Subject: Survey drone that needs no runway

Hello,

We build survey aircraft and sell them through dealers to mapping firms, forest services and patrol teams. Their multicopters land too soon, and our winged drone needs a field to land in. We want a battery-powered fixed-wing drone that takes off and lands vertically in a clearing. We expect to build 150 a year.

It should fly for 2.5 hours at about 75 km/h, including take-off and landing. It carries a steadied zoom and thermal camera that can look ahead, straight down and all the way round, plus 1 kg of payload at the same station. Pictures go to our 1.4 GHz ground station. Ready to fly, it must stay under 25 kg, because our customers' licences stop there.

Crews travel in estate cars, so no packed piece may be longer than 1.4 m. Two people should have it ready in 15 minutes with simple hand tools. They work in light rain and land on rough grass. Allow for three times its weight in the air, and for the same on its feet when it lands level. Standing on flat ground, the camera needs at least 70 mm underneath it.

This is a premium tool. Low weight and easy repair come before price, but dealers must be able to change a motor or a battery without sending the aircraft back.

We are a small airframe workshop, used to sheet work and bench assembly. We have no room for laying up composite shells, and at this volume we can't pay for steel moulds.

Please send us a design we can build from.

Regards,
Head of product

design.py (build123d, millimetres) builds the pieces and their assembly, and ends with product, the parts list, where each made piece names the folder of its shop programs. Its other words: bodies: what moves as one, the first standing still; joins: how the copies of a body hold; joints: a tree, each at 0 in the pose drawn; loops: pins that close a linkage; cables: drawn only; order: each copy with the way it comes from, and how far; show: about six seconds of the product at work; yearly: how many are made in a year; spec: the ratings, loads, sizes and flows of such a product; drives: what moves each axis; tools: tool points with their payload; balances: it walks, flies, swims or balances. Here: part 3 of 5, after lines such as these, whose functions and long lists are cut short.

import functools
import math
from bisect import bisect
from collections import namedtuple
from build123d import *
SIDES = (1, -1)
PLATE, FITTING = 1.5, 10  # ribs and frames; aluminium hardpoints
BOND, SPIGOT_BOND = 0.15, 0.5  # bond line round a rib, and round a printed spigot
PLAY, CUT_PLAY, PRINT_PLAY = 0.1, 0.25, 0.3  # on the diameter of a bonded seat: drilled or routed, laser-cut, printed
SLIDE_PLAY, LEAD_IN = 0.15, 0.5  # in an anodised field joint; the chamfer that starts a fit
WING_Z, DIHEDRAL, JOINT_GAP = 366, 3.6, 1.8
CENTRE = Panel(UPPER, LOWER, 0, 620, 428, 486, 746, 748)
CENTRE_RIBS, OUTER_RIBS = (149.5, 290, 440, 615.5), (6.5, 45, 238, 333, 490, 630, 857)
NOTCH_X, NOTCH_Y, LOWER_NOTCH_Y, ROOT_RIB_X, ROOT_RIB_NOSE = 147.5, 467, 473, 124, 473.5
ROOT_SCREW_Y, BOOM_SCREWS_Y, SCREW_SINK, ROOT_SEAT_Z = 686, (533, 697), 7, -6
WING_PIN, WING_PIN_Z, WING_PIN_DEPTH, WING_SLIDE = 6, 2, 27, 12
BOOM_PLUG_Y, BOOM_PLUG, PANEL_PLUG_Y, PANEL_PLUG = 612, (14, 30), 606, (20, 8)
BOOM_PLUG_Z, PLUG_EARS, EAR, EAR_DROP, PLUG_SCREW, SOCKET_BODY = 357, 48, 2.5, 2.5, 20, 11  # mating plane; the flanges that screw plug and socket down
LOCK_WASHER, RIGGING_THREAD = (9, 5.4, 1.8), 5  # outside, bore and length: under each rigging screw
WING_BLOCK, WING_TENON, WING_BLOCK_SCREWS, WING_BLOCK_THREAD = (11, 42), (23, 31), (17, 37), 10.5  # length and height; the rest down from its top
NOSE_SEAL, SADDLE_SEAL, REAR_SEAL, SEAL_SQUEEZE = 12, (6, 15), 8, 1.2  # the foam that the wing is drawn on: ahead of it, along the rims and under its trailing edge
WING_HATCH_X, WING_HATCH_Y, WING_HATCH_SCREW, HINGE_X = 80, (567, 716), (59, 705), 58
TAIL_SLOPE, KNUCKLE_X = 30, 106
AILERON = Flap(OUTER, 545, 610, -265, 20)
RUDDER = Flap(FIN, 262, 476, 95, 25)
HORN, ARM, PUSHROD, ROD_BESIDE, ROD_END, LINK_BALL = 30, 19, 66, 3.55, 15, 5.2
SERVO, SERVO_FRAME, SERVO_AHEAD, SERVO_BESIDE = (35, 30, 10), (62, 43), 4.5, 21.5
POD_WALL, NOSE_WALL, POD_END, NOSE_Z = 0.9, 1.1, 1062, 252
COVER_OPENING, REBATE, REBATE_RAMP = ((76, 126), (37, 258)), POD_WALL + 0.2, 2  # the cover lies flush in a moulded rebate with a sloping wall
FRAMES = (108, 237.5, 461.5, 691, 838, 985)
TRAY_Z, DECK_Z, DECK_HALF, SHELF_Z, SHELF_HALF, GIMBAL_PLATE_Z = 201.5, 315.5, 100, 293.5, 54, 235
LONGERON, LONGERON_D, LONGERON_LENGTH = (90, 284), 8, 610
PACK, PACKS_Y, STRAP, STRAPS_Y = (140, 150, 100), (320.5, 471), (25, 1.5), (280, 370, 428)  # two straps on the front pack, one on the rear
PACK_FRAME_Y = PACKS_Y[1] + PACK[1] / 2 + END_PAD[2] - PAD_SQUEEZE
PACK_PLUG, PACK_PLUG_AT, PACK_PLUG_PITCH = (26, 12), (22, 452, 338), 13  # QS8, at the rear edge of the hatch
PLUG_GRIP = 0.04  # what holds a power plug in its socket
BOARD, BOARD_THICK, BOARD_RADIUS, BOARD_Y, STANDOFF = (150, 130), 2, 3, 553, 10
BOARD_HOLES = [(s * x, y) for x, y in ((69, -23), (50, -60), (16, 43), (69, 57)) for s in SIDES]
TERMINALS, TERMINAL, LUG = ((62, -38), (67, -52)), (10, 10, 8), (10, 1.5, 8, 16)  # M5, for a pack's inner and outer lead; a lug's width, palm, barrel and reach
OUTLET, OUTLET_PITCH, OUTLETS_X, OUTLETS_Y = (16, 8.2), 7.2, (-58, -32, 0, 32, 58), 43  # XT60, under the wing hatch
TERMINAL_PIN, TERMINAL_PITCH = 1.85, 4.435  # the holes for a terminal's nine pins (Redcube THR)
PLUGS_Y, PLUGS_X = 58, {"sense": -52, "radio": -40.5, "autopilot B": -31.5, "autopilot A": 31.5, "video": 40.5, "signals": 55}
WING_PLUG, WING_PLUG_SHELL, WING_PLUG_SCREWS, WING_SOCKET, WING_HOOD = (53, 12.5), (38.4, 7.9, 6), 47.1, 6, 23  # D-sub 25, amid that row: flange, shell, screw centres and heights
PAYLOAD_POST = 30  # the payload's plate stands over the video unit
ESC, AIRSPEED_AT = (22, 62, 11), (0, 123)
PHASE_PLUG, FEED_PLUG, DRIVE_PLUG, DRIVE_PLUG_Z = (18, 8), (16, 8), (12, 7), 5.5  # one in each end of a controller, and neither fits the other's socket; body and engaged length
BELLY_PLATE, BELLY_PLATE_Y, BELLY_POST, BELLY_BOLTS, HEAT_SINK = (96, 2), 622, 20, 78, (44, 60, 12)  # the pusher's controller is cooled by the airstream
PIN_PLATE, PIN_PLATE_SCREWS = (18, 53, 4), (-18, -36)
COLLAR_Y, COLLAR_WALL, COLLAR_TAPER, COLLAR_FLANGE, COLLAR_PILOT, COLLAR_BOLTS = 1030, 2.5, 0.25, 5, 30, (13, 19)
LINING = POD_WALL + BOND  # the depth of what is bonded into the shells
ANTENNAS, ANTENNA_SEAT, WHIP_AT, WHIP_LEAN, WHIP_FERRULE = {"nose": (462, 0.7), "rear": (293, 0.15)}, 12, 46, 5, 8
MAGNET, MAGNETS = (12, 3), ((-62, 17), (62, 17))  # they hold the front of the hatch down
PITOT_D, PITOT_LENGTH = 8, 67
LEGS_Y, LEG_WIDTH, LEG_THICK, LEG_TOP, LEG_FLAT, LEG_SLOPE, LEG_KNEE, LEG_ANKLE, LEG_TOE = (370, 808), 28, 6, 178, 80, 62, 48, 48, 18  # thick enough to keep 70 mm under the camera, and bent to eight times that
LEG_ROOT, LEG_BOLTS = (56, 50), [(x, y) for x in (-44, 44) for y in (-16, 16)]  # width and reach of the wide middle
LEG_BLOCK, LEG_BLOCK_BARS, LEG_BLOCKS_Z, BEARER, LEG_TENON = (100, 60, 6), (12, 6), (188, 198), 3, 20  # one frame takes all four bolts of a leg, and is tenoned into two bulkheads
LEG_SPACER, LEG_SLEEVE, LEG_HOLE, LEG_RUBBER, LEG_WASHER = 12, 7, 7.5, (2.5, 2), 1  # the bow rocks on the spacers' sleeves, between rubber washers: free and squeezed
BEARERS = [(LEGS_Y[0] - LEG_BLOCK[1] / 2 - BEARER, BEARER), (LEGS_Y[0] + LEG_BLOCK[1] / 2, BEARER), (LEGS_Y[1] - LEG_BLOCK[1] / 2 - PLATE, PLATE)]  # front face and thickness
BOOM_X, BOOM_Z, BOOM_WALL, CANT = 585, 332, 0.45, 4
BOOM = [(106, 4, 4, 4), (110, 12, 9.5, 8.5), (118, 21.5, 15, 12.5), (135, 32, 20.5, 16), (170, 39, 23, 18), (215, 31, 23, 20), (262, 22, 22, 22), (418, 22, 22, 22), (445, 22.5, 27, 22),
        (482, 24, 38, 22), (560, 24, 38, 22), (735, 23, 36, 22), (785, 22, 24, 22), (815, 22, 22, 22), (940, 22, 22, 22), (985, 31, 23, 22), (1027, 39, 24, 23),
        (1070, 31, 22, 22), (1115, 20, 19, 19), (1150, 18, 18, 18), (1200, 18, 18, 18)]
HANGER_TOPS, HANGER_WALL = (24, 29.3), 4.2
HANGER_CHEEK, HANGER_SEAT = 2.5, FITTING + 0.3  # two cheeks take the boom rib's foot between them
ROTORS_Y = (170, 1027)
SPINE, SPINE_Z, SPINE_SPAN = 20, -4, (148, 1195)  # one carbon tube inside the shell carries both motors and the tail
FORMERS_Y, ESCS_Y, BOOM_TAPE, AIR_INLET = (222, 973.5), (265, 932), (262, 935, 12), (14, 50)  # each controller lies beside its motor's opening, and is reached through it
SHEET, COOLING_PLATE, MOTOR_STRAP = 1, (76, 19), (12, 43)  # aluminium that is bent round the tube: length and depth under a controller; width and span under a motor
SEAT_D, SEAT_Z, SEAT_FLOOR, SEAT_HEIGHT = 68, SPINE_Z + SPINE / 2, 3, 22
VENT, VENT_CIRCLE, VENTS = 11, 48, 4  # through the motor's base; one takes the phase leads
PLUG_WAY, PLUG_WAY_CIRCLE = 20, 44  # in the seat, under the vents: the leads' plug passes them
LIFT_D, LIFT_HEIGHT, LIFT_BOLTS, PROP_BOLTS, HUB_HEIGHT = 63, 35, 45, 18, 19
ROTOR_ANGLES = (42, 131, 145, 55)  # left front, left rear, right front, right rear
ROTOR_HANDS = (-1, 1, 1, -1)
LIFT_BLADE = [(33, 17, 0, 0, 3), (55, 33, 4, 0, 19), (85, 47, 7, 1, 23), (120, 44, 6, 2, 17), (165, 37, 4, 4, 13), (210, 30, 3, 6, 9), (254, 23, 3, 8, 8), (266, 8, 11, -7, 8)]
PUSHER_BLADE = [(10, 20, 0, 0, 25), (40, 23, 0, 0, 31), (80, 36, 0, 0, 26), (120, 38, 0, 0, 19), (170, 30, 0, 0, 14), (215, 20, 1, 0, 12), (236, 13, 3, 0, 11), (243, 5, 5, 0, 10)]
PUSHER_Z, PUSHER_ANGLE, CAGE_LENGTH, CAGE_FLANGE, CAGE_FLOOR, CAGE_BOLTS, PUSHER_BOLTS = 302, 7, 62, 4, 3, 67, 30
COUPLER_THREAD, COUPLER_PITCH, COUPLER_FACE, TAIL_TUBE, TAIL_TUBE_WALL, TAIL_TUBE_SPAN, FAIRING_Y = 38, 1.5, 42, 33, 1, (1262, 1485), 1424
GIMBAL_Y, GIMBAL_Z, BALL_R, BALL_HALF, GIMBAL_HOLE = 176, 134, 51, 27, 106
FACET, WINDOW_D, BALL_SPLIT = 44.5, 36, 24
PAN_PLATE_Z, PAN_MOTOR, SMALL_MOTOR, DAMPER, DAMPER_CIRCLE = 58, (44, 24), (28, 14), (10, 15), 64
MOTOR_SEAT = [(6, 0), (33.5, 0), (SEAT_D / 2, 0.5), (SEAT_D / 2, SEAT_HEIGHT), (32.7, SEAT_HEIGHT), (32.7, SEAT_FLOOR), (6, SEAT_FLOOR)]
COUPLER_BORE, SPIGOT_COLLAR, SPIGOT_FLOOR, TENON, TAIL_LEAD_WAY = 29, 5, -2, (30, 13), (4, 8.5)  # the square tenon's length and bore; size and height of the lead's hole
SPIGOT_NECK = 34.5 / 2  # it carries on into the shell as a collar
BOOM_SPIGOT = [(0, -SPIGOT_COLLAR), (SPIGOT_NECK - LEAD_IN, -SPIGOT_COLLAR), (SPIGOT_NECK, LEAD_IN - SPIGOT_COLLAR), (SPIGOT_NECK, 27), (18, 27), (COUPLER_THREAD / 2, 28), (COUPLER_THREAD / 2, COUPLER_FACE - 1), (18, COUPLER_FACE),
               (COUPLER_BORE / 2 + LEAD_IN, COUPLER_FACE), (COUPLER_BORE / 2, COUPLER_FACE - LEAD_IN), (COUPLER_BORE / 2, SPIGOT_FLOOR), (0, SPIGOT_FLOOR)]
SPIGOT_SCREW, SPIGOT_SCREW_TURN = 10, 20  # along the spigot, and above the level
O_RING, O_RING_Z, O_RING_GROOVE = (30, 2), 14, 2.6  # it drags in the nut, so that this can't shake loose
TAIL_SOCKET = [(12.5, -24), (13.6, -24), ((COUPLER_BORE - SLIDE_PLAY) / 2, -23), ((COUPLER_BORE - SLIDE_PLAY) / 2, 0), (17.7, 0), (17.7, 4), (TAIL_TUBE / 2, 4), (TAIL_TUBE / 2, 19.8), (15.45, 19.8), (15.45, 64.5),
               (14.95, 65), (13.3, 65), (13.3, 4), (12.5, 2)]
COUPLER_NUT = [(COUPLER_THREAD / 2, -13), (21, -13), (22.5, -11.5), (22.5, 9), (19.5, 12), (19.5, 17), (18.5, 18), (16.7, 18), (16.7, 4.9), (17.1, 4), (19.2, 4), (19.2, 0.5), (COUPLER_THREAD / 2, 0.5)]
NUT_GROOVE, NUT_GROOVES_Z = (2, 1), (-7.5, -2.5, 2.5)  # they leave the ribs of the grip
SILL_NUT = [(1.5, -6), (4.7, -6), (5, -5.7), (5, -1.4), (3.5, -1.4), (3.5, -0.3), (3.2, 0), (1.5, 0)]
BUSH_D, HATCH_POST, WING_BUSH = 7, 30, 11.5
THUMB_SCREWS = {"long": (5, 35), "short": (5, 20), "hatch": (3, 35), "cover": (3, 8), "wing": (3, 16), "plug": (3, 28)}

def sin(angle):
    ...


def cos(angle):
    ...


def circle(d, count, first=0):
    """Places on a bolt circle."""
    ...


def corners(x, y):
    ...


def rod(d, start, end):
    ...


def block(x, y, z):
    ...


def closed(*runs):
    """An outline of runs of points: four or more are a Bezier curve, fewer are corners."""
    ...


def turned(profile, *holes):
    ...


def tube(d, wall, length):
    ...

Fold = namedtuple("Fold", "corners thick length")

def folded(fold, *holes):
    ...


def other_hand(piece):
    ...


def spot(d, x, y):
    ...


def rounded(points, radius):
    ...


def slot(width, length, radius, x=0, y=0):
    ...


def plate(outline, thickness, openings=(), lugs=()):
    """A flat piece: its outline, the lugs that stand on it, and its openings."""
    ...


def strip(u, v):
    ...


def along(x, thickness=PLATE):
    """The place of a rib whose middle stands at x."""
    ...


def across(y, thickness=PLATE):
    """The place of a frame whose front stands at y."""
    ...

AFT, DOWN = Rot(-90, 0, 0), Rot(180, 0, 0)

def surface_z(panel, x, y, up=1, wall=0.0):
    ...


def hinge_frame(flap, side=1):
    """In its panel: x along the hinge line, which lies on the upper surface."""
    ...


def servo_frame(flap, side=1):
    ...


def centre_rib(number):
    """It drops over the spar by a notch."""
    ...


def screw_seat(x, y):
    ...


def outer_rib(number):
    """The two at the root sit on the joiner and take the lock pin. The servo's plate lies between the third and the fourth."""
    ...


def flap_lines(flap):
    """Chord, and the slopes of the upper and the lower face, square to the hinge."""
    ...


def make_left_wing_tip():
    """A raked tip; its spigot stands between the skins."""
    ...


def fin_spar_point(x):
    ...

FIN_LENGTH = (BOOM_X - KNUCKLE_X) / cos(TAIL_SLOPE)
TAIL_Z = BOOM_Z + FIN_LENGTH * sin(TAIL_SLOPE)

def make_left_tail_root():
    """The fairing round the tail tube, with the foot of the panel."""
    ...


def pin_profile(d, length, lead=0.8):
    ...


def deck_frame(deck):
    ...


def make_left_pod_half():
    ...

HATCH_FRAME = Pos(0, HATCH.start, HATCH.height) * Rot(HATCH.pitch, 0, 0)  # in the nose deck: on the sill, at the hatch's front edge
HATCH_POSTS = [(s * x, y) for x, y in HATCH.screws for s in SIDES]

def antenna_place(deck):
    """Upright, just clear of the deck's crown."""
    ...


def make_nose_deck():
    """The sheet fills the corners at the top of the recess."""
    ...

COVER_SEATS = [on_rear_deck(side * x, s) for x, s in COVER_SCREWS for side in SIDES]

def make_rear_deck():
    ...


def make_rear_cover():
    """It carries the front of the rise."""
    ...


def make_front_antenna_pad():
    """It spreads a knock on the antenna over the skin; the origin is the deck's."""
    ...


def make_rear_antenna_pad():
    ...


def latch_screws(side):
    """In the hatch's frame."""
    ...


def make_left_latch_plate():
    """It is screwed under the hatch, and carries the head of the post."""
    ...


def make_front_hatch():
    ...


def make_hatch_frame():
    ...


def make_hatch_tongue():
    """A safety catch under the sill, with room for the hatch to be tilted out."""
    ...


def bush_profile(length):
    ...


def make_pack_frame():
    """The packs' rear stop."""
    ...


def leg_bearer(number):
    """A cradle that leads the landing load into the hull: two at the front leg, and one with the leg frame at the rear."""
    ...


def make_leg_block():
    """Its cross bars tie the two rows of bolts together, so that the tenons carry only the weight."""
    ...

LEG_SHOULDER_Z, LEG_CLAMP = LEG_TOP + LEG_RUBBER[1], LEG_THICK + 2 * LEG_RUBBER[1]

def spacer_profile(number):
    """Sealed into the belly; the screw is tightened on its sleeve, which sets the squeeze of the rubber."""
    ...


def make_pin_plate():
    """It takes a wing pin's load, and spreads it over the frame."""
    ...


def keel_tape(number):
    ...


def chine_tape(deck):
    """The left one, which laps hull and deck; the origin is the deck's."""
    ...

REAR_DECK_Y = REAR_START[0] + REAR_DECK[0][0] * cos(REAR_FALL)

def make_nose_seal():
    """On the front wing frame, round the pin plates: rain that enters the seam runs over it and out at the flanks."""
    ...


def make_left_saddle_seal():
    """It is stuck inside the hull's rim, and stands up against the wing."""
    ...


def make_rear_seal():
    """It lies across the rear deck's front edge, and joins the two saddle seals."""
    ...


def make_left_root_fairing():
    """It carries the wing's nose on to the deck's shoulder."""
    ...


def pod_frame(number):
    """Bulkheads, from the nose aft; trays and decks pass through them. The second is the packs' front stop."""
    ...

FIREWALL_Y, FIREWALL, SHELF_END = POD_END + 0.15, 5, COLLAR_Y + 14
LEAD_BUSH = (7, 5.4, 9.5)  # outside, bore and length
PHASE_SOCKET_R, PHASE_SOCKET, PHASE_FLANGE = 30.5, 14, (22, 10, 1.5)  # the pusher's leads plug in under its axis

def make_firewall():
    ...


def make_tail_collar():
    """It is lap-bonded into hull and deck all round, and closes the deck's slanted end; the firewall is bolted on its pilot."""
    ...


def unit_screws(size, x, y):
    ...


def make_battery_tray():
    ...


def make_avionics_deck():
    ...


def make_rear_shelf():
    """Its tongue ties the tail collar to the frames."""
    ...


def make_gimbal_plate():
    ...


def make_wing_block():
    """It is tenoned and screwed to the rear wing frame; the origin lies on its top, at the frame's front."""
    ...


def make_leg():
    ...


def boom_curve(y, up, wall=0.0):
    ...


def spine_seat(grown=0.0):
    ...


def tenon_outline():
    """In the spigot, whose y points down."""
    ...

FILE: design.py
def make_boom_spigot():
    """Its hollow tenon is bonded into the spine, and its collar into the shell."""
    (length, bore), (lead_way, height) = TENON, TAIL_LEAD_WAY
    with BuildPart() as part:
        add(turned(BOOM_SPIGOT))
        with BuildSketch(Plane.XY.offset(-SPIGOT_COLLAR)):
            add(tenon_outline())
        extrude(amount=-length)
        chamfer(part.faces().sort_by(Axis.Z)[0].edges(), LEAD_IN)
        add([rod(d, (0, -z, -SPIGOT_COLLAR - length), (0, -z, 0)) for d, z in ((bore, SPINE_Z), (lead_way, height))], mode=Mode.SUBTRACT)
        add(rod(3, (0, 0, SPIGOT_SCREW), (COUPLER_BORE * cos(SPIGOT_SCREW_TURN), -COUPLER_BORE * sin(SPIGOT_SCREW_TURN), SPIGOT_SCREW)), mode=Mode.SUBTRACT)
    return part.part


FORMER_WAY, FORMER_HOLES = (44, 3), (5, 15.5)  # width and floor of the notch for fingers, controller and air; size and place of the holes beside the spine
FORMER_HORNS = 2.5, 28  # two horns follow the upper shell over the notch: their width, and the gap between their tips


def boom_former(y):
    """It is bonded to spine and shell."""
    def outline(depth):
        upper, lower = (min((boom_curve(at, up, BOOM_WALL + BOND + depth) for at in (y, y + PLATE)), key=lambda curve: curve[0][0]) for up in SIDES)
        upper, lower = ([(x, z * (abs(z) > 1)) for x, z in curve] for curve in (upper, lower))
        return Face(closed(upper, [(-x, z) for x, z in upper[::-1]], [(-x, z) for x, z in lower], lower[::-1]))

    (width, floor), (d, x), (horn, gap) = FORMER_WAY, FORMER_HOLES, FORMER_HORNS
    notch, mouth = (slot(w, 30, 3, 0, floor + 15) for w in (width, gap))
    return plate(outline(0), PLATE, [spine_seat(), notch & outline(horn), mouth, *(spot(d, s * x, SPINE_Z) for s in SIDES)])


SPINE_HALF = (SPINE + PLAY) / 2
COOLING_FOLD = Fold([(s * (SPINE_HALF + SHEET), z) for s in SIDES for z in (-COOLING_PLATE[1], 0)[::s]], SHEET, COOLING_PLATE[0])  # it straddles the spine in the inlet's draught
STRAP_FOLD = Fold([(s * y, z) for s in (-1, 1) for y, z in ((MOTOR_STRAP[1] / 2, 0), (SPINE_HALF, 0), (SPINE_HALF, SPINE + PLAY / 2))[::-s]], SHEET, MOTOR_STRAP[0])
STRAP_BOLTS, STRAP_HOLE = [s * LIFT_BOLTS / 2 * cos(45) for s in SIDES], 4.2


def make_motor_strap():
    """Two are bonded round the spine under each motor, whose screws draw the seat down on them."""
    return folded(STRAP_FOLD, *(rod(STRAP_HOLE, (0, y, -1), (0, y, SHEET + 1)) for y in STRAP_BOLTS))


def hanger(top):
    """A ring that is bonded on the canted spine; its head stands upright."""
    seat = HANGER_SEAT / 2
    flank = ((seat + HANGER_CHEEK, SEAT_Z + 2), (seat + HANGER_CHEEK, top + HANGER_CHEEK), (seat + 1, top + HANGER_CHEEK), (seat, top + HANGER_CHEEK - 1), (seat, top))
    head = Face(Wire.make_polygon([(s * x, z) for s in SIDES for x, z in flank[::s]]))
    with BuildPart() as part:
        add(plate(spine_seat(HANGER_WALL).rotate(Axis.Z, -CANT), FITTING, [spine_seat().rotate(Axis.Z, -CANT)], [head]))
        add(rod(RIGGING_THREAD, (0, 0, FITTING / 2), (0, 40, FITTING / 2)), mode=Mode.SUBTRACT)
    return part.part


PLUG_SEAT_Z, PLUG_POST = BOOM_PLUG_Z - EAR_DROP - EAR - BOOM_Z, 9


def make_plug_seat():
    """A saddle on the canted spine, with two upright posts for the plug's flange."""
    reach, cant = PLUG_SCREW + PLUG_POST / 2 + 0.5, Rot(0, CANT, 0)
    with BuildPart() as part:
        add(block((-SPINE / 2 - 2, SPINE / 2 + 2), (-reach, reach), (SEAT_Z - 8, SEAT_Z + 2)).moved(cant))
        add([rod(PLUG_POST, (0, s * PLUG_SCREW, SEAT_Z), (0, s * PLUG_SCREW, PLUG_SEAT_Z)) for s in SIDES])
        add(block((-(SPINE + PRINT_PLAY) / 2, (SPINE + PRINT_PLAY) / 2), (-40, 40), (-20, SEAT_Z + PRINT_PLAY / 2)).moved(cant), mode=Mode.SUBTRACT)
        add([rod(4, (0, s * PLUG_SCREW, 0), (0, s * PLUG_SCREW, 30)) for s in SIDES], mode=Mode.SUBTRACT)
    return part.part


def make_lead_bush(length):
    return tube(LEAD_BUSH[0] - 0.05, (LEAD_BUSH[0] - 0.05 - LEAD_BUSH[1]) / 2, length)


def make_grommet():
    """It lines the vent that the phase leads take through the motor's base, and its collar shields them from the seat."""
    r = (VENT - PLAY) / 2
    return turned([(r - 0.75, -SEAT_FLOOR), (r + 1, -SEAT_FLOOR), (r + 1, 0), (r, 0), (r, 7), (r - 0.75, 7)])


def make_o_ring():
    with BuildPart() as part:
        Torus((O_RING[0] + O_RING[1]) / 2, O_RING[1] / 2)
    return part.part


SEAT_HOLES = {4.2: circle(LIFT_BOLTS, 4, 45), PLUG_WAY: circle(PLUG_WAY_CIRCLE, VENTS)}


def make_motor_seat():
    """The motor's four screws clamp it on the spine and its two straps."""
    return turned(MOTOR_SEAT, *(rod(d, (x, y, -1), (x, y, SEAT_FLOOR + 1)) for d, spots in SEAT_HOLES.items() for x, y in spots))


COUPLER_Y, TUBE_SCREW_Y = BOOM[-1][0] + 0.15 + COUPLER_FACE, 1292
SOCKET_SCREW = TUBE_SCREW_Y - COUPLER_Y


def make_tail_socket():
    return turned(TAIL_SOCKET, tube(TAIL_TUBE + 2, (TAIL_TUBE + 2 - O_RING[0]) / 2, O_RING_GROOVE).moved(Pos(0, 0, O_RING_Z - O_RING_GROOVE / 2)), rod(3, (8, 0, SOCKET_SCREW), (17, 0, SOCKET_SCREW)))


def make_coupler_nut():
    (width, depth), d = NUT_GROOVE, 2 * COUPLER_NUT[2][0]
    return turned(COUPLER_NUT, *(tube(d + 2, depth + 1, width).moved(Pos(0, 0, z)) for z in NUT_GROOVES_Z))

def make_tail_tube():
    """Its one hole is drilled at assembly."""
    at = TUBE_SCREW_Y - TAIL_TUBE_SPAN[0]
    with BuildPart() as part:
        add(tube(TAIL_TUBE, TAIL_TUBE_WALL, TAIL_TUBE_SPAN[1] - TAIL_TUBE_SPAN[0]))
        add(rod(3.4, (12, 0, at), (18, 0, at)), mode=Mode.SUBTRACT)
    return part.part


# ---------------------------------------------------------------- gimbal; the origin is the ball's centre
NECK_R, NECK_TOP, CHEEK, YOKE_WALL = 47, 66, BALL_HALF + 0.6, 2.2
IDLER_AXLE = [(3.5, -4), (6.5, -4), (6.5, -2.5), (5.002, -2.5), (5.002, 5.3), (4.7, 5.6), (3.5, 5.6)]  # 10 k5, seat of a 6800 bearing
IDLER_SLEEVE = [(8.5, 0), (10.7, 0), (11, 0.3), (11, 6.2), (9.52, 6.2), (9.52, 1.2), (8.5, 1.2)]  # seat of a 6800 bearing
YOKE_SCREWS = [(y, PAN_PLATE_Z - 4.5) for y in (-35, 35)]
BACK_SCREWS, TILT_FACE, ROLL_FACE = [(0, z) for z in (-33, 33)], -BALL_HALF, 12


def ball_body(r):
    return Solid.make_sphere(r, Plane.YZ, angle1=-90, angle2=90)


def yoke(side):
    """Half the neck, with a domed cheek: the left one holds the idler bearing, the right one the tilt motor."""
    with BuildPart() as part:
        add(ball_body(BALL_R).intersect(block((CHEEK, 60), (-60, 60), (-60, 60))).solids()[0])
        add(rod(2 * NECK_R, (0, 0, 14), (0, 0, NECK_TOP)).intersect(block((0, 60), (-60, 60), (0, 90))).solids()[0])
        add(ball_body(BALL_R + 0.8).intersect(block((-1, CHEEK), (-60, 60), (-60, 60))).solids()[0], mode=Mode.SUBTRACT)
        add([rod(2 * NECK_R - 14, (0, 0, PAN_PLATE_Z - 4), (0, 0, NECK_TOP)).cut(*(block((-1, 12), (y - 6, y + 6), (40, PAN_PLATE_Z)) for y, _ in YOKE_SCREWS)),
             rod(2 * NECK_R - 8 + PRINT_PLAY, (0, 0, PAN_PLATE_Z - PRINT_PLAY / 2), (0, 0, PAN_PLATE_Z + 2 + PRINT_PLAY / 2))], mode=Mode.SUBTRACT)
        boss = rod(27 if side > 0 else 34, (0, 0, 0), (60, 0, 0))
        cowl = ball_body(BALL_R + 0.8 + YOKE_WALL).intersect(block((-2, CHEEK + YOKE_WALL), (-60, 60), (-60, 60))).solids()[0]
        add(ball_body(BALL_R - YOKE_WALL).intersect(block((CHEEK - 1, 60), (-60, 60), (-60, 60))).solids()[0].cut(boss), mode=Mode.SUBTRACT)
        neck = rod(2 * (NECK_R - YOKE_WALL), (0, 0, 19), (0, 0, PAN_PLATE_Z - 3)).intersect(block((-1, 60), (-60, 60), (0, 90))).solids()[0]
        add(neck.cut(cowl, *(block((-2, 12), (y - 6, y + 6), (30, PAN_PLATE_Z)) for y, _ in YOKE_SCREWS)).solids(), mode=Mode.SUBTRACT)
        if side > 0:
            add([rod(2 * IDLER_SLEEVE[2][0] + PRINT_PLAY, (CHEEK - 1, 0, 0), (CHEEK + IDLER_SLEEVE[3][1], 0, 0)), rod(16, (CHEEK, 0, 0), (CHEEK + 15, 0, 0)), block((CHEEK + 6, CHEEK + 14), (-4, 4), (0, PAN_PLATE_Z - 2))], mode=Mode.SUBTRACT)
            add([rod(2.2, (-1, y, z), (11, y, z)) for y, z in YOKE_SCREWS], mode=Mode.SUBTRACT)
        else:
            seat = BALL_HALF + SMALL_MOTOR[1]
            add([rod(SMALL_MOTOR[0] + 1.5, (CHEEK - 1, 0, 0), (seat, 0, 0)), block((CHEEK + 3, CHEEK + 9), (-3, 3), (0, PAN_PLATE_Z - 2))], mode=Mode.SUBTRACT)
            add([r for y in (-8, 8) for r in (rod(2.3, (seat - 1, y, 0), (60, y, 0)), rod(4.4, (seat + 3, y, 0), (60, y, 0)))], mode=Mode.SUBTRACT)
            add([r for y, z in YOKE_SCREWS for r in (rod(3.1, (-1, y, z), (8, y, z)), rod(6, (6, y, z), (60, y, z)))], mode=Mode.SUBTRACT)
    return part.part if side > 0 else other_hand(part.part)


def ball_shell(y0, y1):
    outer = ball_body(BALL_R).intersect(block((-BALL_HALF, BALL_HALF), (y0, y1), (-60, 60))).solids()[0]
    return outer.cut(ball_body(BALL_R - 2).intersect(block((2.5 - BALL_HALF, BALL_HALF - 2.5), (2.5 - FACET, 60), (-60, 60))).solids()[0])


def make_ball():
    with BuildPart() as part:
        add(ball_shell(-FACET, BALL_SPLIT))
        add([block((-4, 4), (BALL_SPLIT - 10, BALL_SPLIT), sorted((z * 0.88, z * 1.34))) for _, z in BACK_SCREWS])
        add([rod(10 + PRINT_PLAY, (BALL_HALF - 4, 0, 0), (BALL_HALF + 1, 0, 0)), rod(WINDOW_D + PRINT_PLAY, (0, -FACET - 1, 0), (0, 1.5 - FACET, 0)), rod(WINDOW_D - 3, (0, -FACET, 0), (0, 4 - FACET, 0))], mode=Mode.SUBTRACT)
        add([r for z in (-9, 9) for r in (rod(2.3, (-30, 0, z), (-20, 0, z)), rod(4.5, (20, 0, z), (BALL_HALF, 0, z)))], mode=Mode.SUBTRACT)
        add([rod(1.7, (x, BALL_SPLIT - 11, z), (x, BALL_SPLIT, z)) for x, z in BACK_SCREWS], mode=Mode.SUBTRACT)
    return part.part


def make_ball_back():
    seat = ROLL_FACE + SMALL_MOTOR[1]
    with BuildPart() as part:
        add(ball_shell(BALL_SPLIT, 60))
        add([block((-11, 11), (seat, seat + 3), (-40, 40)), *(rod(7, (x, BALL_SPLIT, z), (x, BALL_SPLIT + 11, z)) for x, z in BACK_SCREWS)])
        add([r for z in (-8, 8) for r in (rod(2.3, (0, seat - 1, z), (0, seat + 4, z)), rod(4.4, (0, seat + 3, z), (0, 60, z)))], mode=Mode.SUBTRACT)
        add([r for x, z in BACK_SCREWS for r in (rod(2.4, (x, BALL_SPLIT - 1, z), (x, 60, z)), rod(4.6, (x, BALL_SPLIT + 3, z), (x, 60, z)))], mode=Mode.SUBTRACT)
        add(rod(7, (0, seat - 1, 0), (0, seat + 4, 0)), mode=Mode.SUBTRACT)
    return part.part


CAMERA_SCREWS = [(0, -17.5), (0, 17.5)]


def make_camera_plate():
    return plate(slot(26, 42, 12), 2, [spot(7, 0, 0), *(spot(2.3, *at) for at in CAMERA_SCREWS + circle(18, 2))])


def make_pan_plate():
    return plate(spot(2 * NECK_R - 8, 0, 0), 2, [spot(14, 0, 0), *(spot(3.4, *at) for at in circle(26, 4, 45)), *(spot(16, *at) for at in circle(56, 4))])


def make_gimbal_base():
    return plate(slot(62, 62, 8), 2, [spot(14, 0, 0), *(spot(3.4, *at) for at in circle(26, 4) + circle(DAMPER_CIRCLE, 4, 45))])


# ---------------------------------------------------------------- bought units and standard parts
def gimbal_stator(d, height, bolts, count, screw, bore):
    """A hollow-shaft motor stands on its rotor's face at z = 0."""
    return turned([(bore / 2, 0.5), (bore / 2 + 1, 0.5), (bore / 2 + 1, 2), (bore / 2 + 2, 2), (bore / 2 + 2, 3), (bore / 2 + 1, 3), (bore / 2 + 1, height * 0.35 + 0.1), (d / 2 - 2.2, height * 0.35 + 0.1),
                   (d / 2 - 2.2, height * 0.7 + 0.3), (d / 2, height * 0.7 + 0.3), (d / 2, height), (bore / 2, height)], *(rod(screw, (x, y, height - 5), (x, y, height + 1)) for x, y in circle(bolts, count)))


def gimbal_rotor(d, height, bolts, count, screw, bore):
    return turned([(bore / 2 + 1.03, 0), (d / 2, 0), (d / 2, height * 0.7), (d / 2 - 2, height * 0.7), (d / 2 - 2, height * 0.35), (bore / 2 + 1.03, height * 0.35), (bore / 2 + 1.03, 3.03),
                   (bore / 2 + 2.03, 3.03), (bore / 2 + 2.03, 1.97), (bore / 2 + 1.03, 1.97)], *(rod(screw, (x, y, -1), (x, y, 4.5)) for x, y in circle(bolts, count, 180 / count)))


def make_camera():
    with BuildPart() as part:
        with BuildSketch():
            RectangleRounded(28, 40, 13)
        extrude(amount=38)
        add([rod(19, (0, 6, 37), (0, 6, 49)), rod(11, (0, -10, 37), (0, -10, 49))])
        add([*(rod(2, (x, y, -1), (x, y, 6)) for x, y in CAMERA_SCREWS), *(rod(4.6, (x, y, -1), (x, y, 2.4)) for x, y in circle(18, 2))], mode=Mode.SUBTRACT)
    return part.part


def make_damper():
    d, height = DAMPER
    return turned([(1.5, 0), (d / 2, 0), (d / 2, 1.5), (d / 2 - 1, height / 2), (d / 2, height - 1.5), (d / 2, height), (1.5, height), (1.5, height - 5), (0, height - 5), (0, 5), (1.5, 5)])


def wound_stator(bore, d, z0, z1, teeth):
    with BuildPart() as part:
        with BuildSketch(Plane.XY.offset(z0)):
            Circle(d / 2)
            Circle(bore / 2, mode=Mode.SUBTRACT)
            with PolarLocations(d / 2 - d / 12, teeth):
                Rectangle(d / 4, 1.6, mode=Mode.SUBTRACT)
        extrude(amount=z1 - z0)
    return part.part


MOTOR_BEARING = (8, 19, 6)  # 698


def motor_base(d, height, bolts, vent, vents):
    """An outrunner stands on its mounting face at z = 0: the base with its bearing tube."""
    _, outer, width = MOTOR_BEARING
    r, top = outer / 2, height - 7
    return turned([(r, 0), (d / 2 - 1, 0), (d / 2, 1), (d / 2, 7), (r + 2, 7), (r + 2, top), (r, top), (r, top - width), (r - 1.2, top - width), (r - 1.2, 2 + width), (r, 2 + width)],
                  *(rod(4, (x, y, -1), (x, y, 8)) for x, y in circle(bolts, 4, 45)), *(rod(vent, (x, y, -1), (x, y, 8)) for x, y in vents))


def motor_magnets(d, height, poles):
    with BuildPart() as part:
        with BuildSketch(Plane.XY.offset(7.6)):
            Circle(d / 2)
            Circle(d / 2 - 1.5, mode=Mode.SUBTRACT)
            with PolarLocations(d / 2 - 2.2, poles):
                Rectangle(2, 2.4 * d / poles)
        extrude(amount=height - 14.6)
    return part.part


def make_lift_bell():
    """The slots under its rim pump the cooling air out of the winding."""
    r, h = LIFT_D / 2, LIFT_HEIGHT
    return turned([(0, 1), (5.5, 1), (5.5, 1.95), (4, 1.95), (4, h - 6.95), (5.5, h - 6.95), (5.5, h - 6), (r - 4, h - 5), (r - 1.5, h - 7), (r, h - 7), (r, h - 3), (r - 2, h - 1.5), (13, h - 1.5), (13, h), (2, h), (2, h + 3), (0, h + 3)],
                  *(rod(3, (x, y, h - 7), (x, y, h + 1)) for x, y in circle(PROP_BOLTS, 2, 90)), *(block((r - 7, r + 1), (-5, 5), (h - 8, h - 4.5)).rotate(Axis.Z, 30 * k) for k in range(12)))


PUSHER_D, PUSHER_LENGTH, PUSHER_COLLAR, PUSHER_SHAFT = 49, 55, 11, 26
DRIVER, DRIVER_HEXAGON, DRIVER_PINS, DRIVER_PIN, PIN_PRESS, PROP_WASHER = (30, 4), 11, circle(21, 2, 90), (3, 10), 0.03, (28, 2)
SHAFT_MAGNET, SHAFT_SENSOR, SENSOR_SINK = (6, 2.5), (COLLAR_PILOT - 5 - PRINT_PLAY, 6), 6.5  # on the bell's end, and 2 mm ahead of it in the collar's pilot; the sensor's front lies so far ahead of the cage


def make_pusher_bell():
    """Its shaft runs back through the base and carries the propeller; a hexagon on its collar turns the driver."""
    r, h, shoulder, tip = PUSHER_D / 2, PUSHER_LENGTH, DRIVER[1] - PUSHER_COLLAR, -PUSHER_COLLAR - PUSHER_SHAFT
    with BuildPart() as part:
        add(turned([(0, tip), (4, tip), (4, shoulder), (7, shoulder), (7, -1), (5.5, -1), (5.5, 1.95), (4, 1.95), (4, h - 6.95), (5.5, h - 6.95), (5.5, h - 4),
                    (r - 1.5, h - 4), (r - 1.5, h - 7), (r, h - 7), (r, h - 2), (r - 2, h), (0, h)], *(rod(8, (x, y, h - 6), (x, y, h + 1)) for x, y in circle(28, 6))))
        with BuildSketch(Plane.XY.offset(shoulder)):
            RegularPolygon(DRIVER_HEXAGON / 2, 6, major_radius=False)
        extrude(amount=0.3 - DRIVER[1])
    return part.part


def make_propeller_driver():
    """Its two pins turn the propeller, so that the nut only clamps."""
    hexagon_hole = Face(Wire.make_polygon(circle((DRIVER_HEXAGON + PLAY) / cos(30), 6)))
    return plate(spot(DRIVER[0], 0, 0), DRIVER[1], [hexagon_hole, *(spot(DRIVER_PIN[0] - PIN_PRESS, *at) for at in DRIVER_PINS)])


def make_propeller_washer():
    return plate(spot(PROP_WASHER[0], 0, 0), PROP_WASHER[1], [spot(8.4, 0, 0)])


def ball_bearing(bore, outer, width):
    return turned([(bore / 2, 0), (outer / 2, 0), (outer / 2, width), (bore / 2, width)])


def blade_body(rows, hand, ruled=False):
    """Along x; it moves toward +y if hand is 1."""
    sections = []
    for r, chord, back, rise, pitch in rows:
        thick = max(chord * 0.085, 0.9) if r > 45 else 6
        upper, lower = ([(0.4 * chord, 0), (0.4 * chord, t), (-0.05 * chord, t), (-0.6 * chord, t / 6)] for t in (thick * 1.1, -thick * 0.3))
        sections.append(closed(*([(r, hand * (u * cos(pitch) - v * sin(pitch) - back), rise + u * sin(pitch) + v * cos(pitch)) for u, v in run] for run in (upper, lower[::-1]))))
    return Solid.make_loft(sections, ruled)


BLADE_PIVOT, BLADE_Z = 23, 10


def lift_blade(hand):
    with BuildPart() as part:
        add([blade_body(LIFT_BLADE[:-1], hand), blade_body(LIFT_BLADE[-2:], hand, True)])
        add([rod(19, (BLADE_PIVOT, 0, -3.5), (BLADE_PIVOT, 0, 4.5)), block((BLADE_PIVOT, 36), (-9, 6) if hand > 0 else (-6, 9), (-2, 4))])
        add(rod(5, (BLADE_PIVOT, 0, -5), (BLADE_PIVOT, 0, 6)), mode=Mode.SUBTRACT)
    return part.part


def make_prop_hub():
    with BuildPart() as part:
        with BuildSketch():
            SlotCenterToCenter(2 * BLADE_PIVOT, 19)
            Circle(14)
        extrude(amount=HUB_HEIGHT - 1)
        chamfer(part.faces().sort_by(Axis.Z)[-1].edges(), 1)
        add([block((s * 13, s * 40), (-20, 20), (BLADE_Z - 3.5, BLADE_Z + 4.5)) for s in SIDES], mode=Mode.SUBTRACT)
        add([rod(5, (s * BLADE_PIVOT, 0, 1), (s * BLADE_PIVOT, 0, HUB_HEIGHT)) for s in SIDES])
        add([rod(4.05, (0, 0, -1), (0, 0, 4)), *(r for x, y in circle(PROP_BOLTS, 2, 90) for r in (rod(3.2, (x, y, -1), (x, y, 20)), rod(6, (x, y, 15), (x, y, 20))))], mode=Mode.SUBTRACT)
    return part.part


PUSHER_HUB = 13


def make_pusher_propeller():
    """It turns anticlockwise, seen from behind, so that its drag tightens the nut."""
    with BuildPart() as part:
        Cylinder(17, PUSHER_HUB)
        with PolarLocations(0, 2):
            add(blade_body(PUSHER_BLADE, -1))
        add([rod(8.05, (0, 0, -10), (0, 0, 10)), *(rod(DRIVER_PIN[0] + PLAY, (x, y, 0), (x, y, 10)) for x, y in DRIVER_PINS)], mode=Mode.SUBTRACT)
    return part.part


def case(size, radius=3, tapped=False):
    """A bought unit that stands on z = 0."""
    with BuildPart() as part:
        with BuildSketch():
            RectangleRounded(size[0], size[1], radius)
        extrude(amount=size[2])
        chamfer(part.faces().sort_by(Axis.Z)[-1].edges(), radius / 3)
        if tapped:
            add([rod(3, (x, y, -1), (x, y, 7)) for x, y in unit_screws(size, 0, 0)], mode=Mode.SUBTRACT)
    return part.part


def make_battery_pack():
    """A handle lies sunk in its top."""
    with BuildPart() as part:
        add(case(PACK, 5))
        with BuildSketch(Plane.XY.offset(PACK[2])):
            RectangleRounded(64, 104, 12)
        extrude(amount=-24, mode=Mode.SUBTRACT)
        add(block((-8, 8), (-54, 54), (PACK[2] - 5, PACK[2])))
    return part.part


def make_heat_sink():
    width, length, height = HEAT_SINK
    with BuildPart() as part:
        with BuildSketch(Plane.XZ):
            Rectangle(width, 2, align=(Align.CENTER, Align.MIN))
            with GridLocations((width - 1.2) / 7, 0, 8, 1):
                Rectangle(1.2, height, align=(Align.CENTER, Align.MIN))
        extrude(amount=length / 2, both=True)
    return part.part


def make_pack_socket():
    """Its flange lies on the frame's front."""
    with BuildPart() as part:
        add(connector(PACK_PLUG, 26, True, 10, play=-PLUG_GRIP))
        with BuildSketch(Plane.XY.offset(PACK_PLUG_AT[1] - FRAMES[2])):
            RectangleRounded(PACK_PLUG[0] + 12, PACK_PLUG[1] + 8, 3)
        extrude(amount=2.5)
    return part.part


def strap(size):
    (width, _, height), (wide, thick) = size, STRAP
    with BuildPart() as part:
        with BuildSketch(Plane.XZ):
            with Locations((0, (height - PLATE) / 2)):
                RectangleRounded(width + 2 * thick, height + PLATE + 2 * thick, thick)
                Rectangle(width, height + PLATE, mode=Mode.SUBTRACT)
        extrude(amount=wide / 2, both=True)
    return part.part


def connector(size, body, male, engaged=4, ears=0, play=0.2):
    """Half a keyed connector; it mates at z = 0 and lies below it."""
    width, length = size
    with BuildPart() as part:
        with BuildSketch():
            RectangleRounded(width, length, 2)
        extrude(amount=-body)
        if ears:
            with BuildSketch(Plane.XY.offset(-EAR_DROP)):
                RectangleRounded(width, ears, 2)
                with Locations((0, PLUG_SCREW), (0, -PLUG_SCREW)):
                    Circle(1.6, mode=Mode.SUBTRACT)
            extrude(amount=-EAR)
        with BuildSketch():
            RectangleRounded(width - 3 - play * male, length - 3 - play * male, 1)
        extrude(amount=engaged if male else -engaged - 0.2, mode=Mode.ADD if male else Mode.SUBTRACT)
    return part.part


def make_controller():
    """The motor plugs into its end at +y, its feed and signal into the other."""
    with BuildPart() as part:
        add(case(ESC, 2))
        for end, (width, height) in zip(SIDES, (PHASE_PLUG, FEED_PLUG)):
            with BuildSketch(Plane(controller_end(end))):
                RectangleRounded(width - 3, height - 3, 1)
            extrude(amount=DRIVE_PLUG[1] + 0.2, mode=Mode.SUBTRACT)
    return part.part


def controller_end(end):
    return Pos(0, end * ESC[1] / 2, DRIVE_PLUG_Z) * Rot(end * 90, 0, 0)


def drive_plug(size):
    return connector(size, DRIVE_PLUG[0], True, DRIVE_PLUG[1], play=-PLUG_GRIP)


def make_phase_socket():
    """Its flange lies on the firewall's rear face."""
    with BuildPart() as part:
        add(connector(PHASE_PLUG, PHASE_SOCKET, False, DRIVE_PLUG[1]))
        with BuildSketch():
            RectangleRounded(*PHASE_FLANGE[:2], 2)
            RectangleRounded(*PHASE_PLUG, 2, mode=Mode.SUBTRACT)
        extrude(amount=-PHASE_FLANGE[2])
    return part.part


WING_PLUG_HOLES = [(s * WING_PLUG_SCREWS / 2, 0) for s in SIDES]


def wing_connector(plug):
    """Half of it, which mates at z = 0; its shell is keyed by its sloping ends."""
    (width, height, depth), play = WING_PLUG_SHELL, 0.2 * plug
    shell = rounded([(s * (width / 2 + play - 0.7 * (1 - side)), side * (height / 2 + play)) for s, side in ((-1, -1), (1, -1), (1, 1), (-1, 1))], 2)
    with BuildPart() as part:
        with BuildSketch():
            RectangleRounded(*WING_PLUG, 1)
            with Locations(*WING_PLUG_HOLES):
                Circle(1.6 if plug else 1.5, mode=Mode.SUBTRACT)
        extrude(amount=WING_HOOD if plug else -WING_SOCKET)
        add(Solid.extrude(shell, (0, 0, depth + play)), mode=Mode.SUBTRACT if plug else Mode.ADD)
    return part.part


def make_pack_terminal():
    return plate(slot(*TERMINAL[:2], 1), TERMINAL[2], [spot(5, 0, 0)])


def make_ring_lug():
    width, palm, barrel, reach = LUG
    with BuildPart() as part:
        add(plate(spot(width, 0, 0), palm, [spot(5.3, 0, 0)], [strip((-8, 0), (-3, 3))]))
        add(rod(barrel, (-6.5, 0, barrel / 2 + 0.2), (-reach, 0, barrel / 2 + 0.2)))
    return part.part


def washer(outside, bore, length):
    return tube(outside, (outside - bore) / 2, length)


def make_board():
    holes = [*BOARD_HOLES, *((x, PLUGS_Y) for x, _ in WING_PLUG_HOLES)]
    pins = [spot(TERMINAL_PIN, s * x + i * TERMINAL_PITCH, y + j * TERMINAL_PITCH) for s in SIDES for x, y in TERMINALS for i in (-1, 0, 1) for j in (-1, 0, 1)]
    return plate(slot(*BOARD, BOARD_RADIUS), BOARD_THICK, [*(spot(3.2, *at) for at in holes), *pins, *(spot(4.5, x + s * OUTLET_PITCH / 2, OUTLETS_Y) for x in OUTLETS_X for s in SIDES)])


HEADS = {"ISO4762": {2: (3.8, 2, 1.5), 3: (5.5, 3, 2.5), 4: (7, 4, 3)}, "ISO7380": {3: (5.7, 1.65, 2), 4: (7.6, 2.2, 2.5), 5: (9.5, 2.75, 3)}, "TAPPING": {2.2: (4, 1.6, 1.4), 2.9: (5.6, 2.2, 1.8)}}


def screw(standard, d, length):
    head, height, key = HEADS[standard][d]
    with BuildPart() as part:
        Cylinder(head / 2, height, align=(Align.CENTER, Align.CENTER, Align.MIN))
        fillet(part.faces().sort_by(Axis.Z)[-1].edges(), height * (0.1 if standard == "ISO4762" else 0.7))
        Cylinder(d / 2, length, align=(Align.CENTER, Align.CENTER, Align.MAX))
        with BuildSketch(Plane.XY.offset(height)):
            RegularPolygon(key / 2, 4 if standard == "TAPPING" else 6, major_radius=False)
        extrude(amount=-height * 0.55, mode=Mode.SUBTRACT)
    return part.part


def thumb_screw(d, length):
    """The rigging screws are run in by hand, and tightened by a key in their heads."""
    collar, r, top = (6, 6.5, 14) if d == 5 else (1, 3.8, 5.5)
    neck = 4.5 if d == 5 else 3
    with BuildPart() as part:
        add(turned([(0, -length), (d / 2, -length), (d / 2, 0), (neck, 0), (neck, collar + 0.5 * (d == 5)), (r, collar + 1 + 0.5 * (d == 5)), (r, top - 0.8), (r - 0.8, top), (0, top)]))
        if d == 5:
            with BuildSketch(Plane.XY.offset(top)):
                RegularPolygon(2, 6, major_radius=False)
            extrude(amount=-4, mode=Mode.SUBTRACT)
    return part.part


def hexagon(flats, bore, height):
    with BuildPart() as part:
        with BuildSketch():
            RegularPolygon(flats / 2, 6, major_radius=False)
            Circle(bore / 2, mode=Mode.SUBTRACT)
        extrude(amount=height)
    return part.part


def make_propeller_nut():
    with BuildPart() as part:
        add([hexagon(13, 8, 6.8), turned([(4, 6.8), (6.1, 6.8), (6.1, 8.4), (5.2, 9.2), (4, 9.2)])])
    return part.part


def make_stub_antenna():
    return turned([(0, -8), (ANTENNA_SEAT / 2, -8), (ANTENNA_SEAT / 2, 0), (13, 0), (13, 20), (11.8, 22), (11.5, 58), (10, 60), (0, 60)])


def make_whip_socket():
    """The bright ferrule that the whip is screwed on."""
    with BuildPart() as part:
        add([turned([(0, -25), (3.15, -25), (3.15, 0), (4, 0), (4, WHIP_FERRULE), (3, WHIP_FERRULE), (3, WHIP_FERRULE + 5), (0, WHIP_FERRULE + 5)]), hexagon(9, 6, 2.5)])
    return part.part


def make_whip():
    return turned([(0, 5.5), (3, 5.5), (3, 0), (4, 0), (5, 1), (4.6, 119), (3.4, 121), (0, 121)])


def make_pitot():
    r = PITOT_D / 2
    with BuildPart() as part:
        add(turned([(1, -22), (2, -22), (2, -12), (r, -12), (r, PITOT_LENGTH - 12), (r - 0.8, PITOT_LENGTH - 4), (1.6, PITOT_LENGTH), (1, PITOT_LENGTH)]))
        add(rod(2.4, (2.7, 0, -11), (2.7, 0, -16)))  # static pressure
    return part.part


def make_tail_jack():
    """The spigot's screw stands behind its flange, clear of its neck."""
    r, neck = (COUPLER_BORE - PLAY) / 2, SPIGOT_NECK - 6.5
    return turned([(0, -14), (neck, -14), (neck, -5), (r, -5), (r, 0), (6.1, 0), (6.1, -6.2), (0, -6.2)])


def make_tail_plug():
    return turned([(0, -6), (6, -6), (6, 0), (TAIL_SOCKET[0][0] - PLAY / 2, 0), (TAIL_SOCKET[0][0] - PLAY / 2, 18), (0, 18)])


# ---------------------------------------------------------------- places
HANDS = dict(zip(SIDES, ("Left", "Right")))
WING = Pos(0, 0, WING_Z)
GIMBAL = Pos(0, GIMBAL_Y, GIMBAL_Z)
PAN = GIMBAL * Pos(0, 0, PAN_PLATE_Z + 2)
TILT = GIMBAL * Location(Plane((TILT_FACE, 0, 0), (0, 1, 0), (-1, 0, 0)))
ROLL = GIMBAL * Location(Plane((0, ROLL_FACE, 0), (0, 0, 1), (0, 1, 0)))
CAMERA = GIMBAL * across(ROLL_FACE - 2, 2)
CAGE = Pos(0, FIREWALL_Y + FIREWALL, PUSHER_Z) * AFT
PUSHER = CAGE * Pos(0, 0, CAGE_LENGTH - CAGE_FLOOR) * DOWN
PUSHER_SHAFT_PLACE = PUSHER * Rot(0, 0, PUSHER_ANGLE)
PROPELLER = PUSHER_SHAFT_PLACE * Pos(0, 0, -PUSHER_COLLAR - PUSHER_HUB / 2)
BELLY = Pos(0, BELLY_PLATE_Y, TRAY_Z - BELLY_POST)
PIN_PLATES = [Pos(s * ROOT_RIB_X, 0, WING_Z + WING_PIN_Z) * across(FRAMES[2] + PLATE, PIN_PLATE[2]) for s in SIDES]
PACK_PLUGS = [Pos(s * PACK_PLUG_AT[0], *PACK_PLUG_AT[1:]) * Rot(90, 0, 0) for s in SIDES]
NOSE = Pos(0, -0.15, NOSE_Z) * Rot(90, 0, 0)
BOARD_Z, VIDEO_Z = DECK_Z + PLATE + STANDOFF, GIMBAL_PLATE_Z + 2 * PLATE + STANDOFF
PAYLOAD_Z = VIDEO_Z + PAYLOAD_POST
OUTLET_BODY, OUTLET_PLUG = 8, 20  # over the board to the mating plane, and from there to the end of the solder cups
OUTLETS = [Pos(x, BOARD_Y + OUTLETS_Y, BOARD_Z + BOARD_THICK + OUTLET_BODY) for x in OUTLETS_X]
WING_CONNECTOR = Pos(0, BOARD_Y + PLUGS_Y, BOARD_Z + BOARD_THICK + WING_SOCKET)
TERMINAL_TOPS = [Pos(s * x, BOARD_Y + y, BOARD_Z + BOARD_THICK + TERMINAL[2]) * Rot(0, 0, 90 - 90 * s) for s in SIDES for x, y in TERMINALS]
PUSHER_SOCKET = CAGE * Pos(0, PHASE_SOCKET_R, PHASE_FLANGE[2])
RIGGING = [(s * x, y, screw_seat(x, y)) for x, y in (*((BOOM_X, y) for y in BOOM_SCREWS_Y), (ROOT_RIB_X, ROOT_SCREW_Y)) for s in SIDES]
WING_BUSH_Z = WING_Z + surface_z(CENTRE, *WING_HATCH_SCREW, -1) + 1.1
HATCH_PLACE = deck_frame("nose") * HATCH_FRAME
COVER_PLACES = [deck_frame("rear") * seat for seat in COVER_SEATS]


def outer_frame(side):
    return Pos(side * (CENTRE.x1 + JOINT_GAP), 0, WING_Z) * Rot(0, -side * DIHEDRAL, 0)


def fin_frame(side):
    return Pos(side * KNUCKLE_X, 0, TAIL_Z) * Rot(0, side * TAIL_SLOPE, 0)


def boom_frame(side):
    return Pos(side * BOOM_X, 0, BOOM_Z) * Rot(0, side * CANT, 0)


def on_boom(side, y):
    return Pos(side * BOOM_X, y, BOOM_Z) * AFT


def outward(side, x, y, z, x_dir=(0, 1, 0)):
    """At x on that side, with z pointing away from the centre line."""
    return Location(Plane((side * x, y, z), x_dir, (side, 0, 0)))


def point(place, x=0, y=0, z=0):
    return [round(v, 3) for v in (place * Pos(x, y, z)).position]


def way(place, x=0, y=0, z=0):
    return [round(v, 6) for v in (place * Pos(x, y, z)).position - place.position]


def fin_spar_place(side):
    a, b = (Vector(side * p.X, p.Y, 0) for p in (fin_spar_point(0.3), fin_spar_point(FIN_LENGTH)))
    return fin_frame(side) * Location(Plane(a, z_dir=b - a))


HALF_TURN = {1: Rot(0, 0, 0), -1: Rot(0, 0, 180)}
ROLL_OVER = {1: Rot(0, 0, 0), -1: Rot(0, 180, 0)}
MOTORS = [boom_frame(s) * Pos(0, y, SEAT_Z + SEAT_FLOOR) for s in SIDES for y in ROTORS_Y]
ROTORS = [place * Rot(0, 0, angle) for place, angle in zip(MOTORS, ROTOR_ANGLES)]
ROTOR_NAMES = ("left front rotor", "left rear rotor", "right front rotor", "right rear rotor")
FLAPS = [(flap, s, frame(s)) for flap, frame in ((AILERON, outer_frame), (RUDDER, fin_frame)) for s in SIDES]
FLAP_NAMES = ("left aileron", "right aileron", "left ruddervator", "right ruddervator")
HINGES = [frame * hinge_frame(flap, s) for flap, s, frame in FLAPS]
HORNS = [hinge * Pos(s * flap.horn, 0, 0) for hinge, (flap, s, _) in zip(HINGES, FLAPS)]
SERVOS = [place * Pos(0, -PUSHROD, ARM - HORN) for place in HORNS]
SERVO_BAYS = [frame * servo_frame(flap, s) for flap, s, frame in FLAPS]
STRIPS = [hinge * Rot(-math.degrees(math.atan(flap_lines(flap)[1])), 0, 0) * Pos(0, 0, 0.05) for hinge, (flap, _, _) in zip(HINGES, FLAPS)]
FLAP_SIDES = SIDES * 2
BAYS = [boom_frame(s) * Pos(0, y, SEAT_Z + PLAY / 2 + SHEET) for s in SIDES for y in ESCS_Y]
CONTROLLERS = [*(place * HALF_TURN[-end] for place, end in zip(BAYS, SIDES * 2)), BELLY * Rot(0, 0, 90)]
SERVO_PLATES = [frame * Pos(servo_frame(flap, s).position) * Pos(0, 0, SERVO[2] / 2 + 1.5 + BOND) * HALF_TURN[s] for flap, s, frame in FLAPS]
BOOM_PLUGS = [Pos(s * BOOM_X, BOOM_PLUG_Y, BOOM_PLUG_Z) for s in SIDES]
PLUG_SCREWS = [(0, s * PLUG_SCREW) for s in SIDES]
SPIGOT_SCREWS = [on_boom(s, COUPLER_Y - COUPLER_FACE + SPIGOT_SCREW) * Rot(0, 0, CANT * s - SPIGOT_SCREW_TURN) * Pos(SPIGOT_NECK, 0, 0) * Rot(0, 90, 0) for s in SIDES]
LID_SCREWS = {"nose": [HATCH_PLACE * Pos(x, y, 0) for x, y in HATCH_POSTS], "rear": [place * Pos(0, 0, -REBATE) for place in COVER_PLACES],
              "wing": [Pos(s * WING_HATCH_SCREW[0], WING_HATCH_SCREW[1], WING_BUSH_Z) for s in SIDES]}

if __name__ == "__main__":
    def copies(piece, places):
        return [place * piece for place in places]

    def blades(hand):
        return [place * Rot(0, 0, turn) * Pos(0, 0, LIFT_HEIGHT + BLADE_Z) for place, h in zip(ROTORS, ROTOR_HANDS) if h == hand for turn in (0, 180)]

    def outer_ribs(number):
        return copies(outer_rib(number), [outer_frame(s) * along(s * OUTER_RIBS[number]) for s in SIDES])

    def centre_ribs(number):
        return copies(centre_rib(number), [WING * along(s * CENTRE_RIBS[number]) for s in SIDES])

    def under(place, spots, z):
        return [place * Pos(x, y, z) * DOWN for x, y in spots]

    def over(place, spots, z):
        return [place * Pos(x, y, z) for x, y in spots]

    HERE, bearing_seats = Location(), lambda height: (2, height - 7 - MOTOR_BEARING[2])
    wing_tip, tail_root, motor_bearing = make_left_wing_tip(), make_left_tail_root(), ball_bearing(MOTOR_BEARING[0] + 0.04, *MOTOR_BEARING[1:])
    assembly = Compound(children=[
        HERE * make_left_pod_half(),  # Left pod half-1
        HERE * other_hand(make_left_pod_half()),  # Right pod half-1
        deck_frame("nose") * make_nose_deck(),  # Nose deck-1
        deck_frame("rear") * make_rear_deck(),  # Rear deck-1
        HATCH_PLACE * make_front_hatch(),  # Front hatch-1
        HATCH_PLACE * make_hatch_frame(),  # Hatch frame-1
        HATCH_PLACE * make_hatch_tongue(),  # Hatch tongue-1
        HATCH_PLACE * make_left_latch_plate(),  # Left latch plate-1
        HATCH_PLACE * other_hand(make_left_latch_plate()),  # Right latch plate-1
        *copies(screw("TAPPING", 2.2, 6.5), [HATCH_PLACE * place for s in SIDES for place in latch_screws(s)]),  # Latch screw
        *copies(turned(pin_profile(*MAGNET, 0.2)), [HATCH_PLACE * Pos(x, y, z) for z in (0, -MAGNET[1]) for x, y in MAGNETS]),  # Hatch magnet
        deck_frame("nose") * make_front_antenna_pad(),  # Front antenna pad-1
        antenna_place("rear") * Pos(0, 0, -ANTENNAS["rear"][1] - LINING - PLATE) * make_rear_antenna_pad(),  # Rear antenna pad-1
        deck_frame("rear") * make_rear_cover(),  # Rear cover-1
        *copies(turned(SILL_NUT), [place for places in LID_SCREWS.values() for place in places]),  # Sill nut

        *copies(turned(bush_profile(HATCH_POST)), LID_SCREWS["nose"]),  # Hatch post
        *copies(turned(bush_profile(WING_BUSH)), LID_SCREWS["wing"]),  # Wing hatch bush
        *copies(thumb_screw(*THUMB_SCREWS["hatch"]), [place * Pos(0, 0, HATCH_POST) for place in LID_SCREWS["nose"]]),  # Hatch screw
        *copies(thumb_screw(*THUMB_SCREWS["cover"]), COVER_PLACES),  # Cover screw
        *copies(thumb_screw(*THUMB_SCREWS["wing"]), [place * Pos(0, 0, WING_BUSH) for place in LID_SCREWS["wing"]]),  # Wing hatch screw
        across(FRAMES[0]) * pod_frame(0),  # Nose frame-1
        across(FRAMES[1]) * pod_frame(1),  # Gimbal frame-1
        across(FRAMES[2]) * pod_frame(2),  # Front wing frame-1
        across(PACK_FRAME_Y) * make_pack_frame(),  # Pack frame-1
        across(FRAMES[3]) * pod_frame(3),  # Rear wing frame-1
        across(FRAMES[4]) * pod_frame(4),  # Leg frame-1
        across(FRAMES[5]) * pod_frame(5),  # Tail frame-1
        across(FIREWALL_Y, FIREWALL) * make_firewall(),  # Firewall-1
        HERE * make_tail_collar(),  # Tail collar-1
        CAGE * Pos(0, 0, -SENSOR_SINK) * turned(pin_profile(*SHAFT_SENSOR, 0.3)),  # Shaft sensor-1
        *copies(screw("ISO7380", 4, 10), under(CAGE, corners(*COLLAR_BOLTS), -FIREWALL - COLLAR_FLANGE)),  # Collar screw
        HERE * keel_tape(0),  # Nose keel tape-1
        HERE * keel_tape(1),  # Middle keel tape-1
        HERE * keel_tape(2),  # Tail keel tape-1
        deck_frame("nose") * chine_tape("nose"),  # Left nose chine tape-1
        deck_frame("nose") * other_hand(chine_tape("nose")),  # Right nose chine tape-1
        deck_frame("rear") * chine_tape("rear"),  # Left rear chine tape-1
        deck_frame("rear") * other_hand(chine_tape("rear")),  # Right rear chine tape-1
        deck_frame("nose") * make_left_root_fairing(),  # Left root fairing-1
        deck_frame("nose") * other_hand(make_left_root_fairing()),  # Right root fairing-1
        across(FRAMES[2] + PLATE, NOSE_SEAL) * make_nose_seal(),  # Nose seal-1
        HERE * make_left_saddle_seal(),  # Left saddle seal-1
        HERE * other_hand(make_left_saddle_seal()),  # Right saddle seal-1
        across(REAR_DECK_Y, REAR_SEAL) * make_rear_seal(),  # Rear seal-1
        across(*BEARERS[0]) * leg_bearer(0),  # Leg bearer A-1
        across(*BEARERS[1]) * leg_bearer(1),  # Leg bearer B-1
        across(*BEARERS[2]) * leg_bearer(2),  # Leg bearer C-1
        *copies(make_leg_block(), [Pos(0, y, z) for y, z in zip(LEGS_Y, LEG_BLOCKS_Z)]),  # Leg block
        *copies(make_pin_plate(), PIN_PLATES),  # Pin plate
        *copies(screw("ISO7380", 3, 6), [at for place in PIN_PLATES for at in over(place, [(0, z) for z in PIN_PLATE_SCREWS], PIN_PLATE[2] + PLATE)]),  # Pin plate screw
        *copies(tube(LONGERON_D, 1, LONGERON_LENGTH), [Pos(s * LONGERON[0], FRAMES[1] - 3, LONGERON[1]) * AFT for s in SIDES]),  # Longeron
        Pos(0, 0, TRAY_Z) * make_battery_tray(),  # Battery tray-1
        Pos(0, 0, DECK_Z) * make_avionics_deck(),  # Avionics deck-1
        Pos(0, 0, SHELF_Z) * make_rear_shelf(),  # Rear shelf-1
        Pos(0, 0, GIMBAL_PLATE_Z) * make_gimbal_plate(),  # Gimbal plate-1
        *copies(make_wing_block(), [Pos(0, FRAMES[3], WING_Z + ROOT_SEAT_Z) * along(s * ROOT_RIB_X, FITTING) for s in SIDES]),  # Wing block
        *copies(screw("ISO7380", 3, 10), [Pos(s * ROOT_RIB_X, FRAMES[3] + PLATE, WING_Z + ROOT_SEAT_Z - drop) * AFT for s in SIDES for drop in WING_BLOCK_SCREWS]),  # Wing block screw
        *copies(make_leg(), [Pos(0, y, LEG_TOP) for y in LEGS_Y]),  # Leg
        *copies(turned(spacer_profile(0)), over(Pos(0, LEGS_Y[0], 0), LEG_BOLTS, LEG_SHOULDER_Z)),  # Front leg spacer
        *copies(turned(spacer_profile(1)), over(Pos(0, LEGS_Y[1], 0), LEG_BOLTS, LEG_SHOULDER_Z)),  # Rear leg spacer
        *copies(washer(LEG_SPACER, LEG_SLEEVE, LEG_RUBBER[0]), [at for z in (LEG_TOP, LEG_SHOULDER_Z - LEG_CLAMP) for y in LEGS_Y for at in over(Pos(0, y, 0), LEG_BOLTS, z - (LEG_RUBBER[0] - LEG_RUBBER[1]) / 2)]),  # Leg rubber
        *copies(washer(LEG_SPACER, 4.3, LEG_WASHER), [at for y in LEGS_Y for at in under(Pos(0, y, 0), LEG_BOLTS, LEG_SHOULDER_Z - LEG_CLAMP)]),  # Leg washer
        *copies(screw("ISO7380", 4, 25), under(Pos(0, LEGS_Y[0], 0), LEG_BOLTS, LEG_SHOULDER_Z - LEG_CLAMP - LEG_WASHER)),  # Front leg screw
        *copies(screw("ISO7380", 4, 35), under(Pos(0, LEGS_Y[1], 0), LEG_BOLTS, LEG_SHOULDER_Z - LEG_CLAMP - LEG_WASHER)),  # Rear leg screw
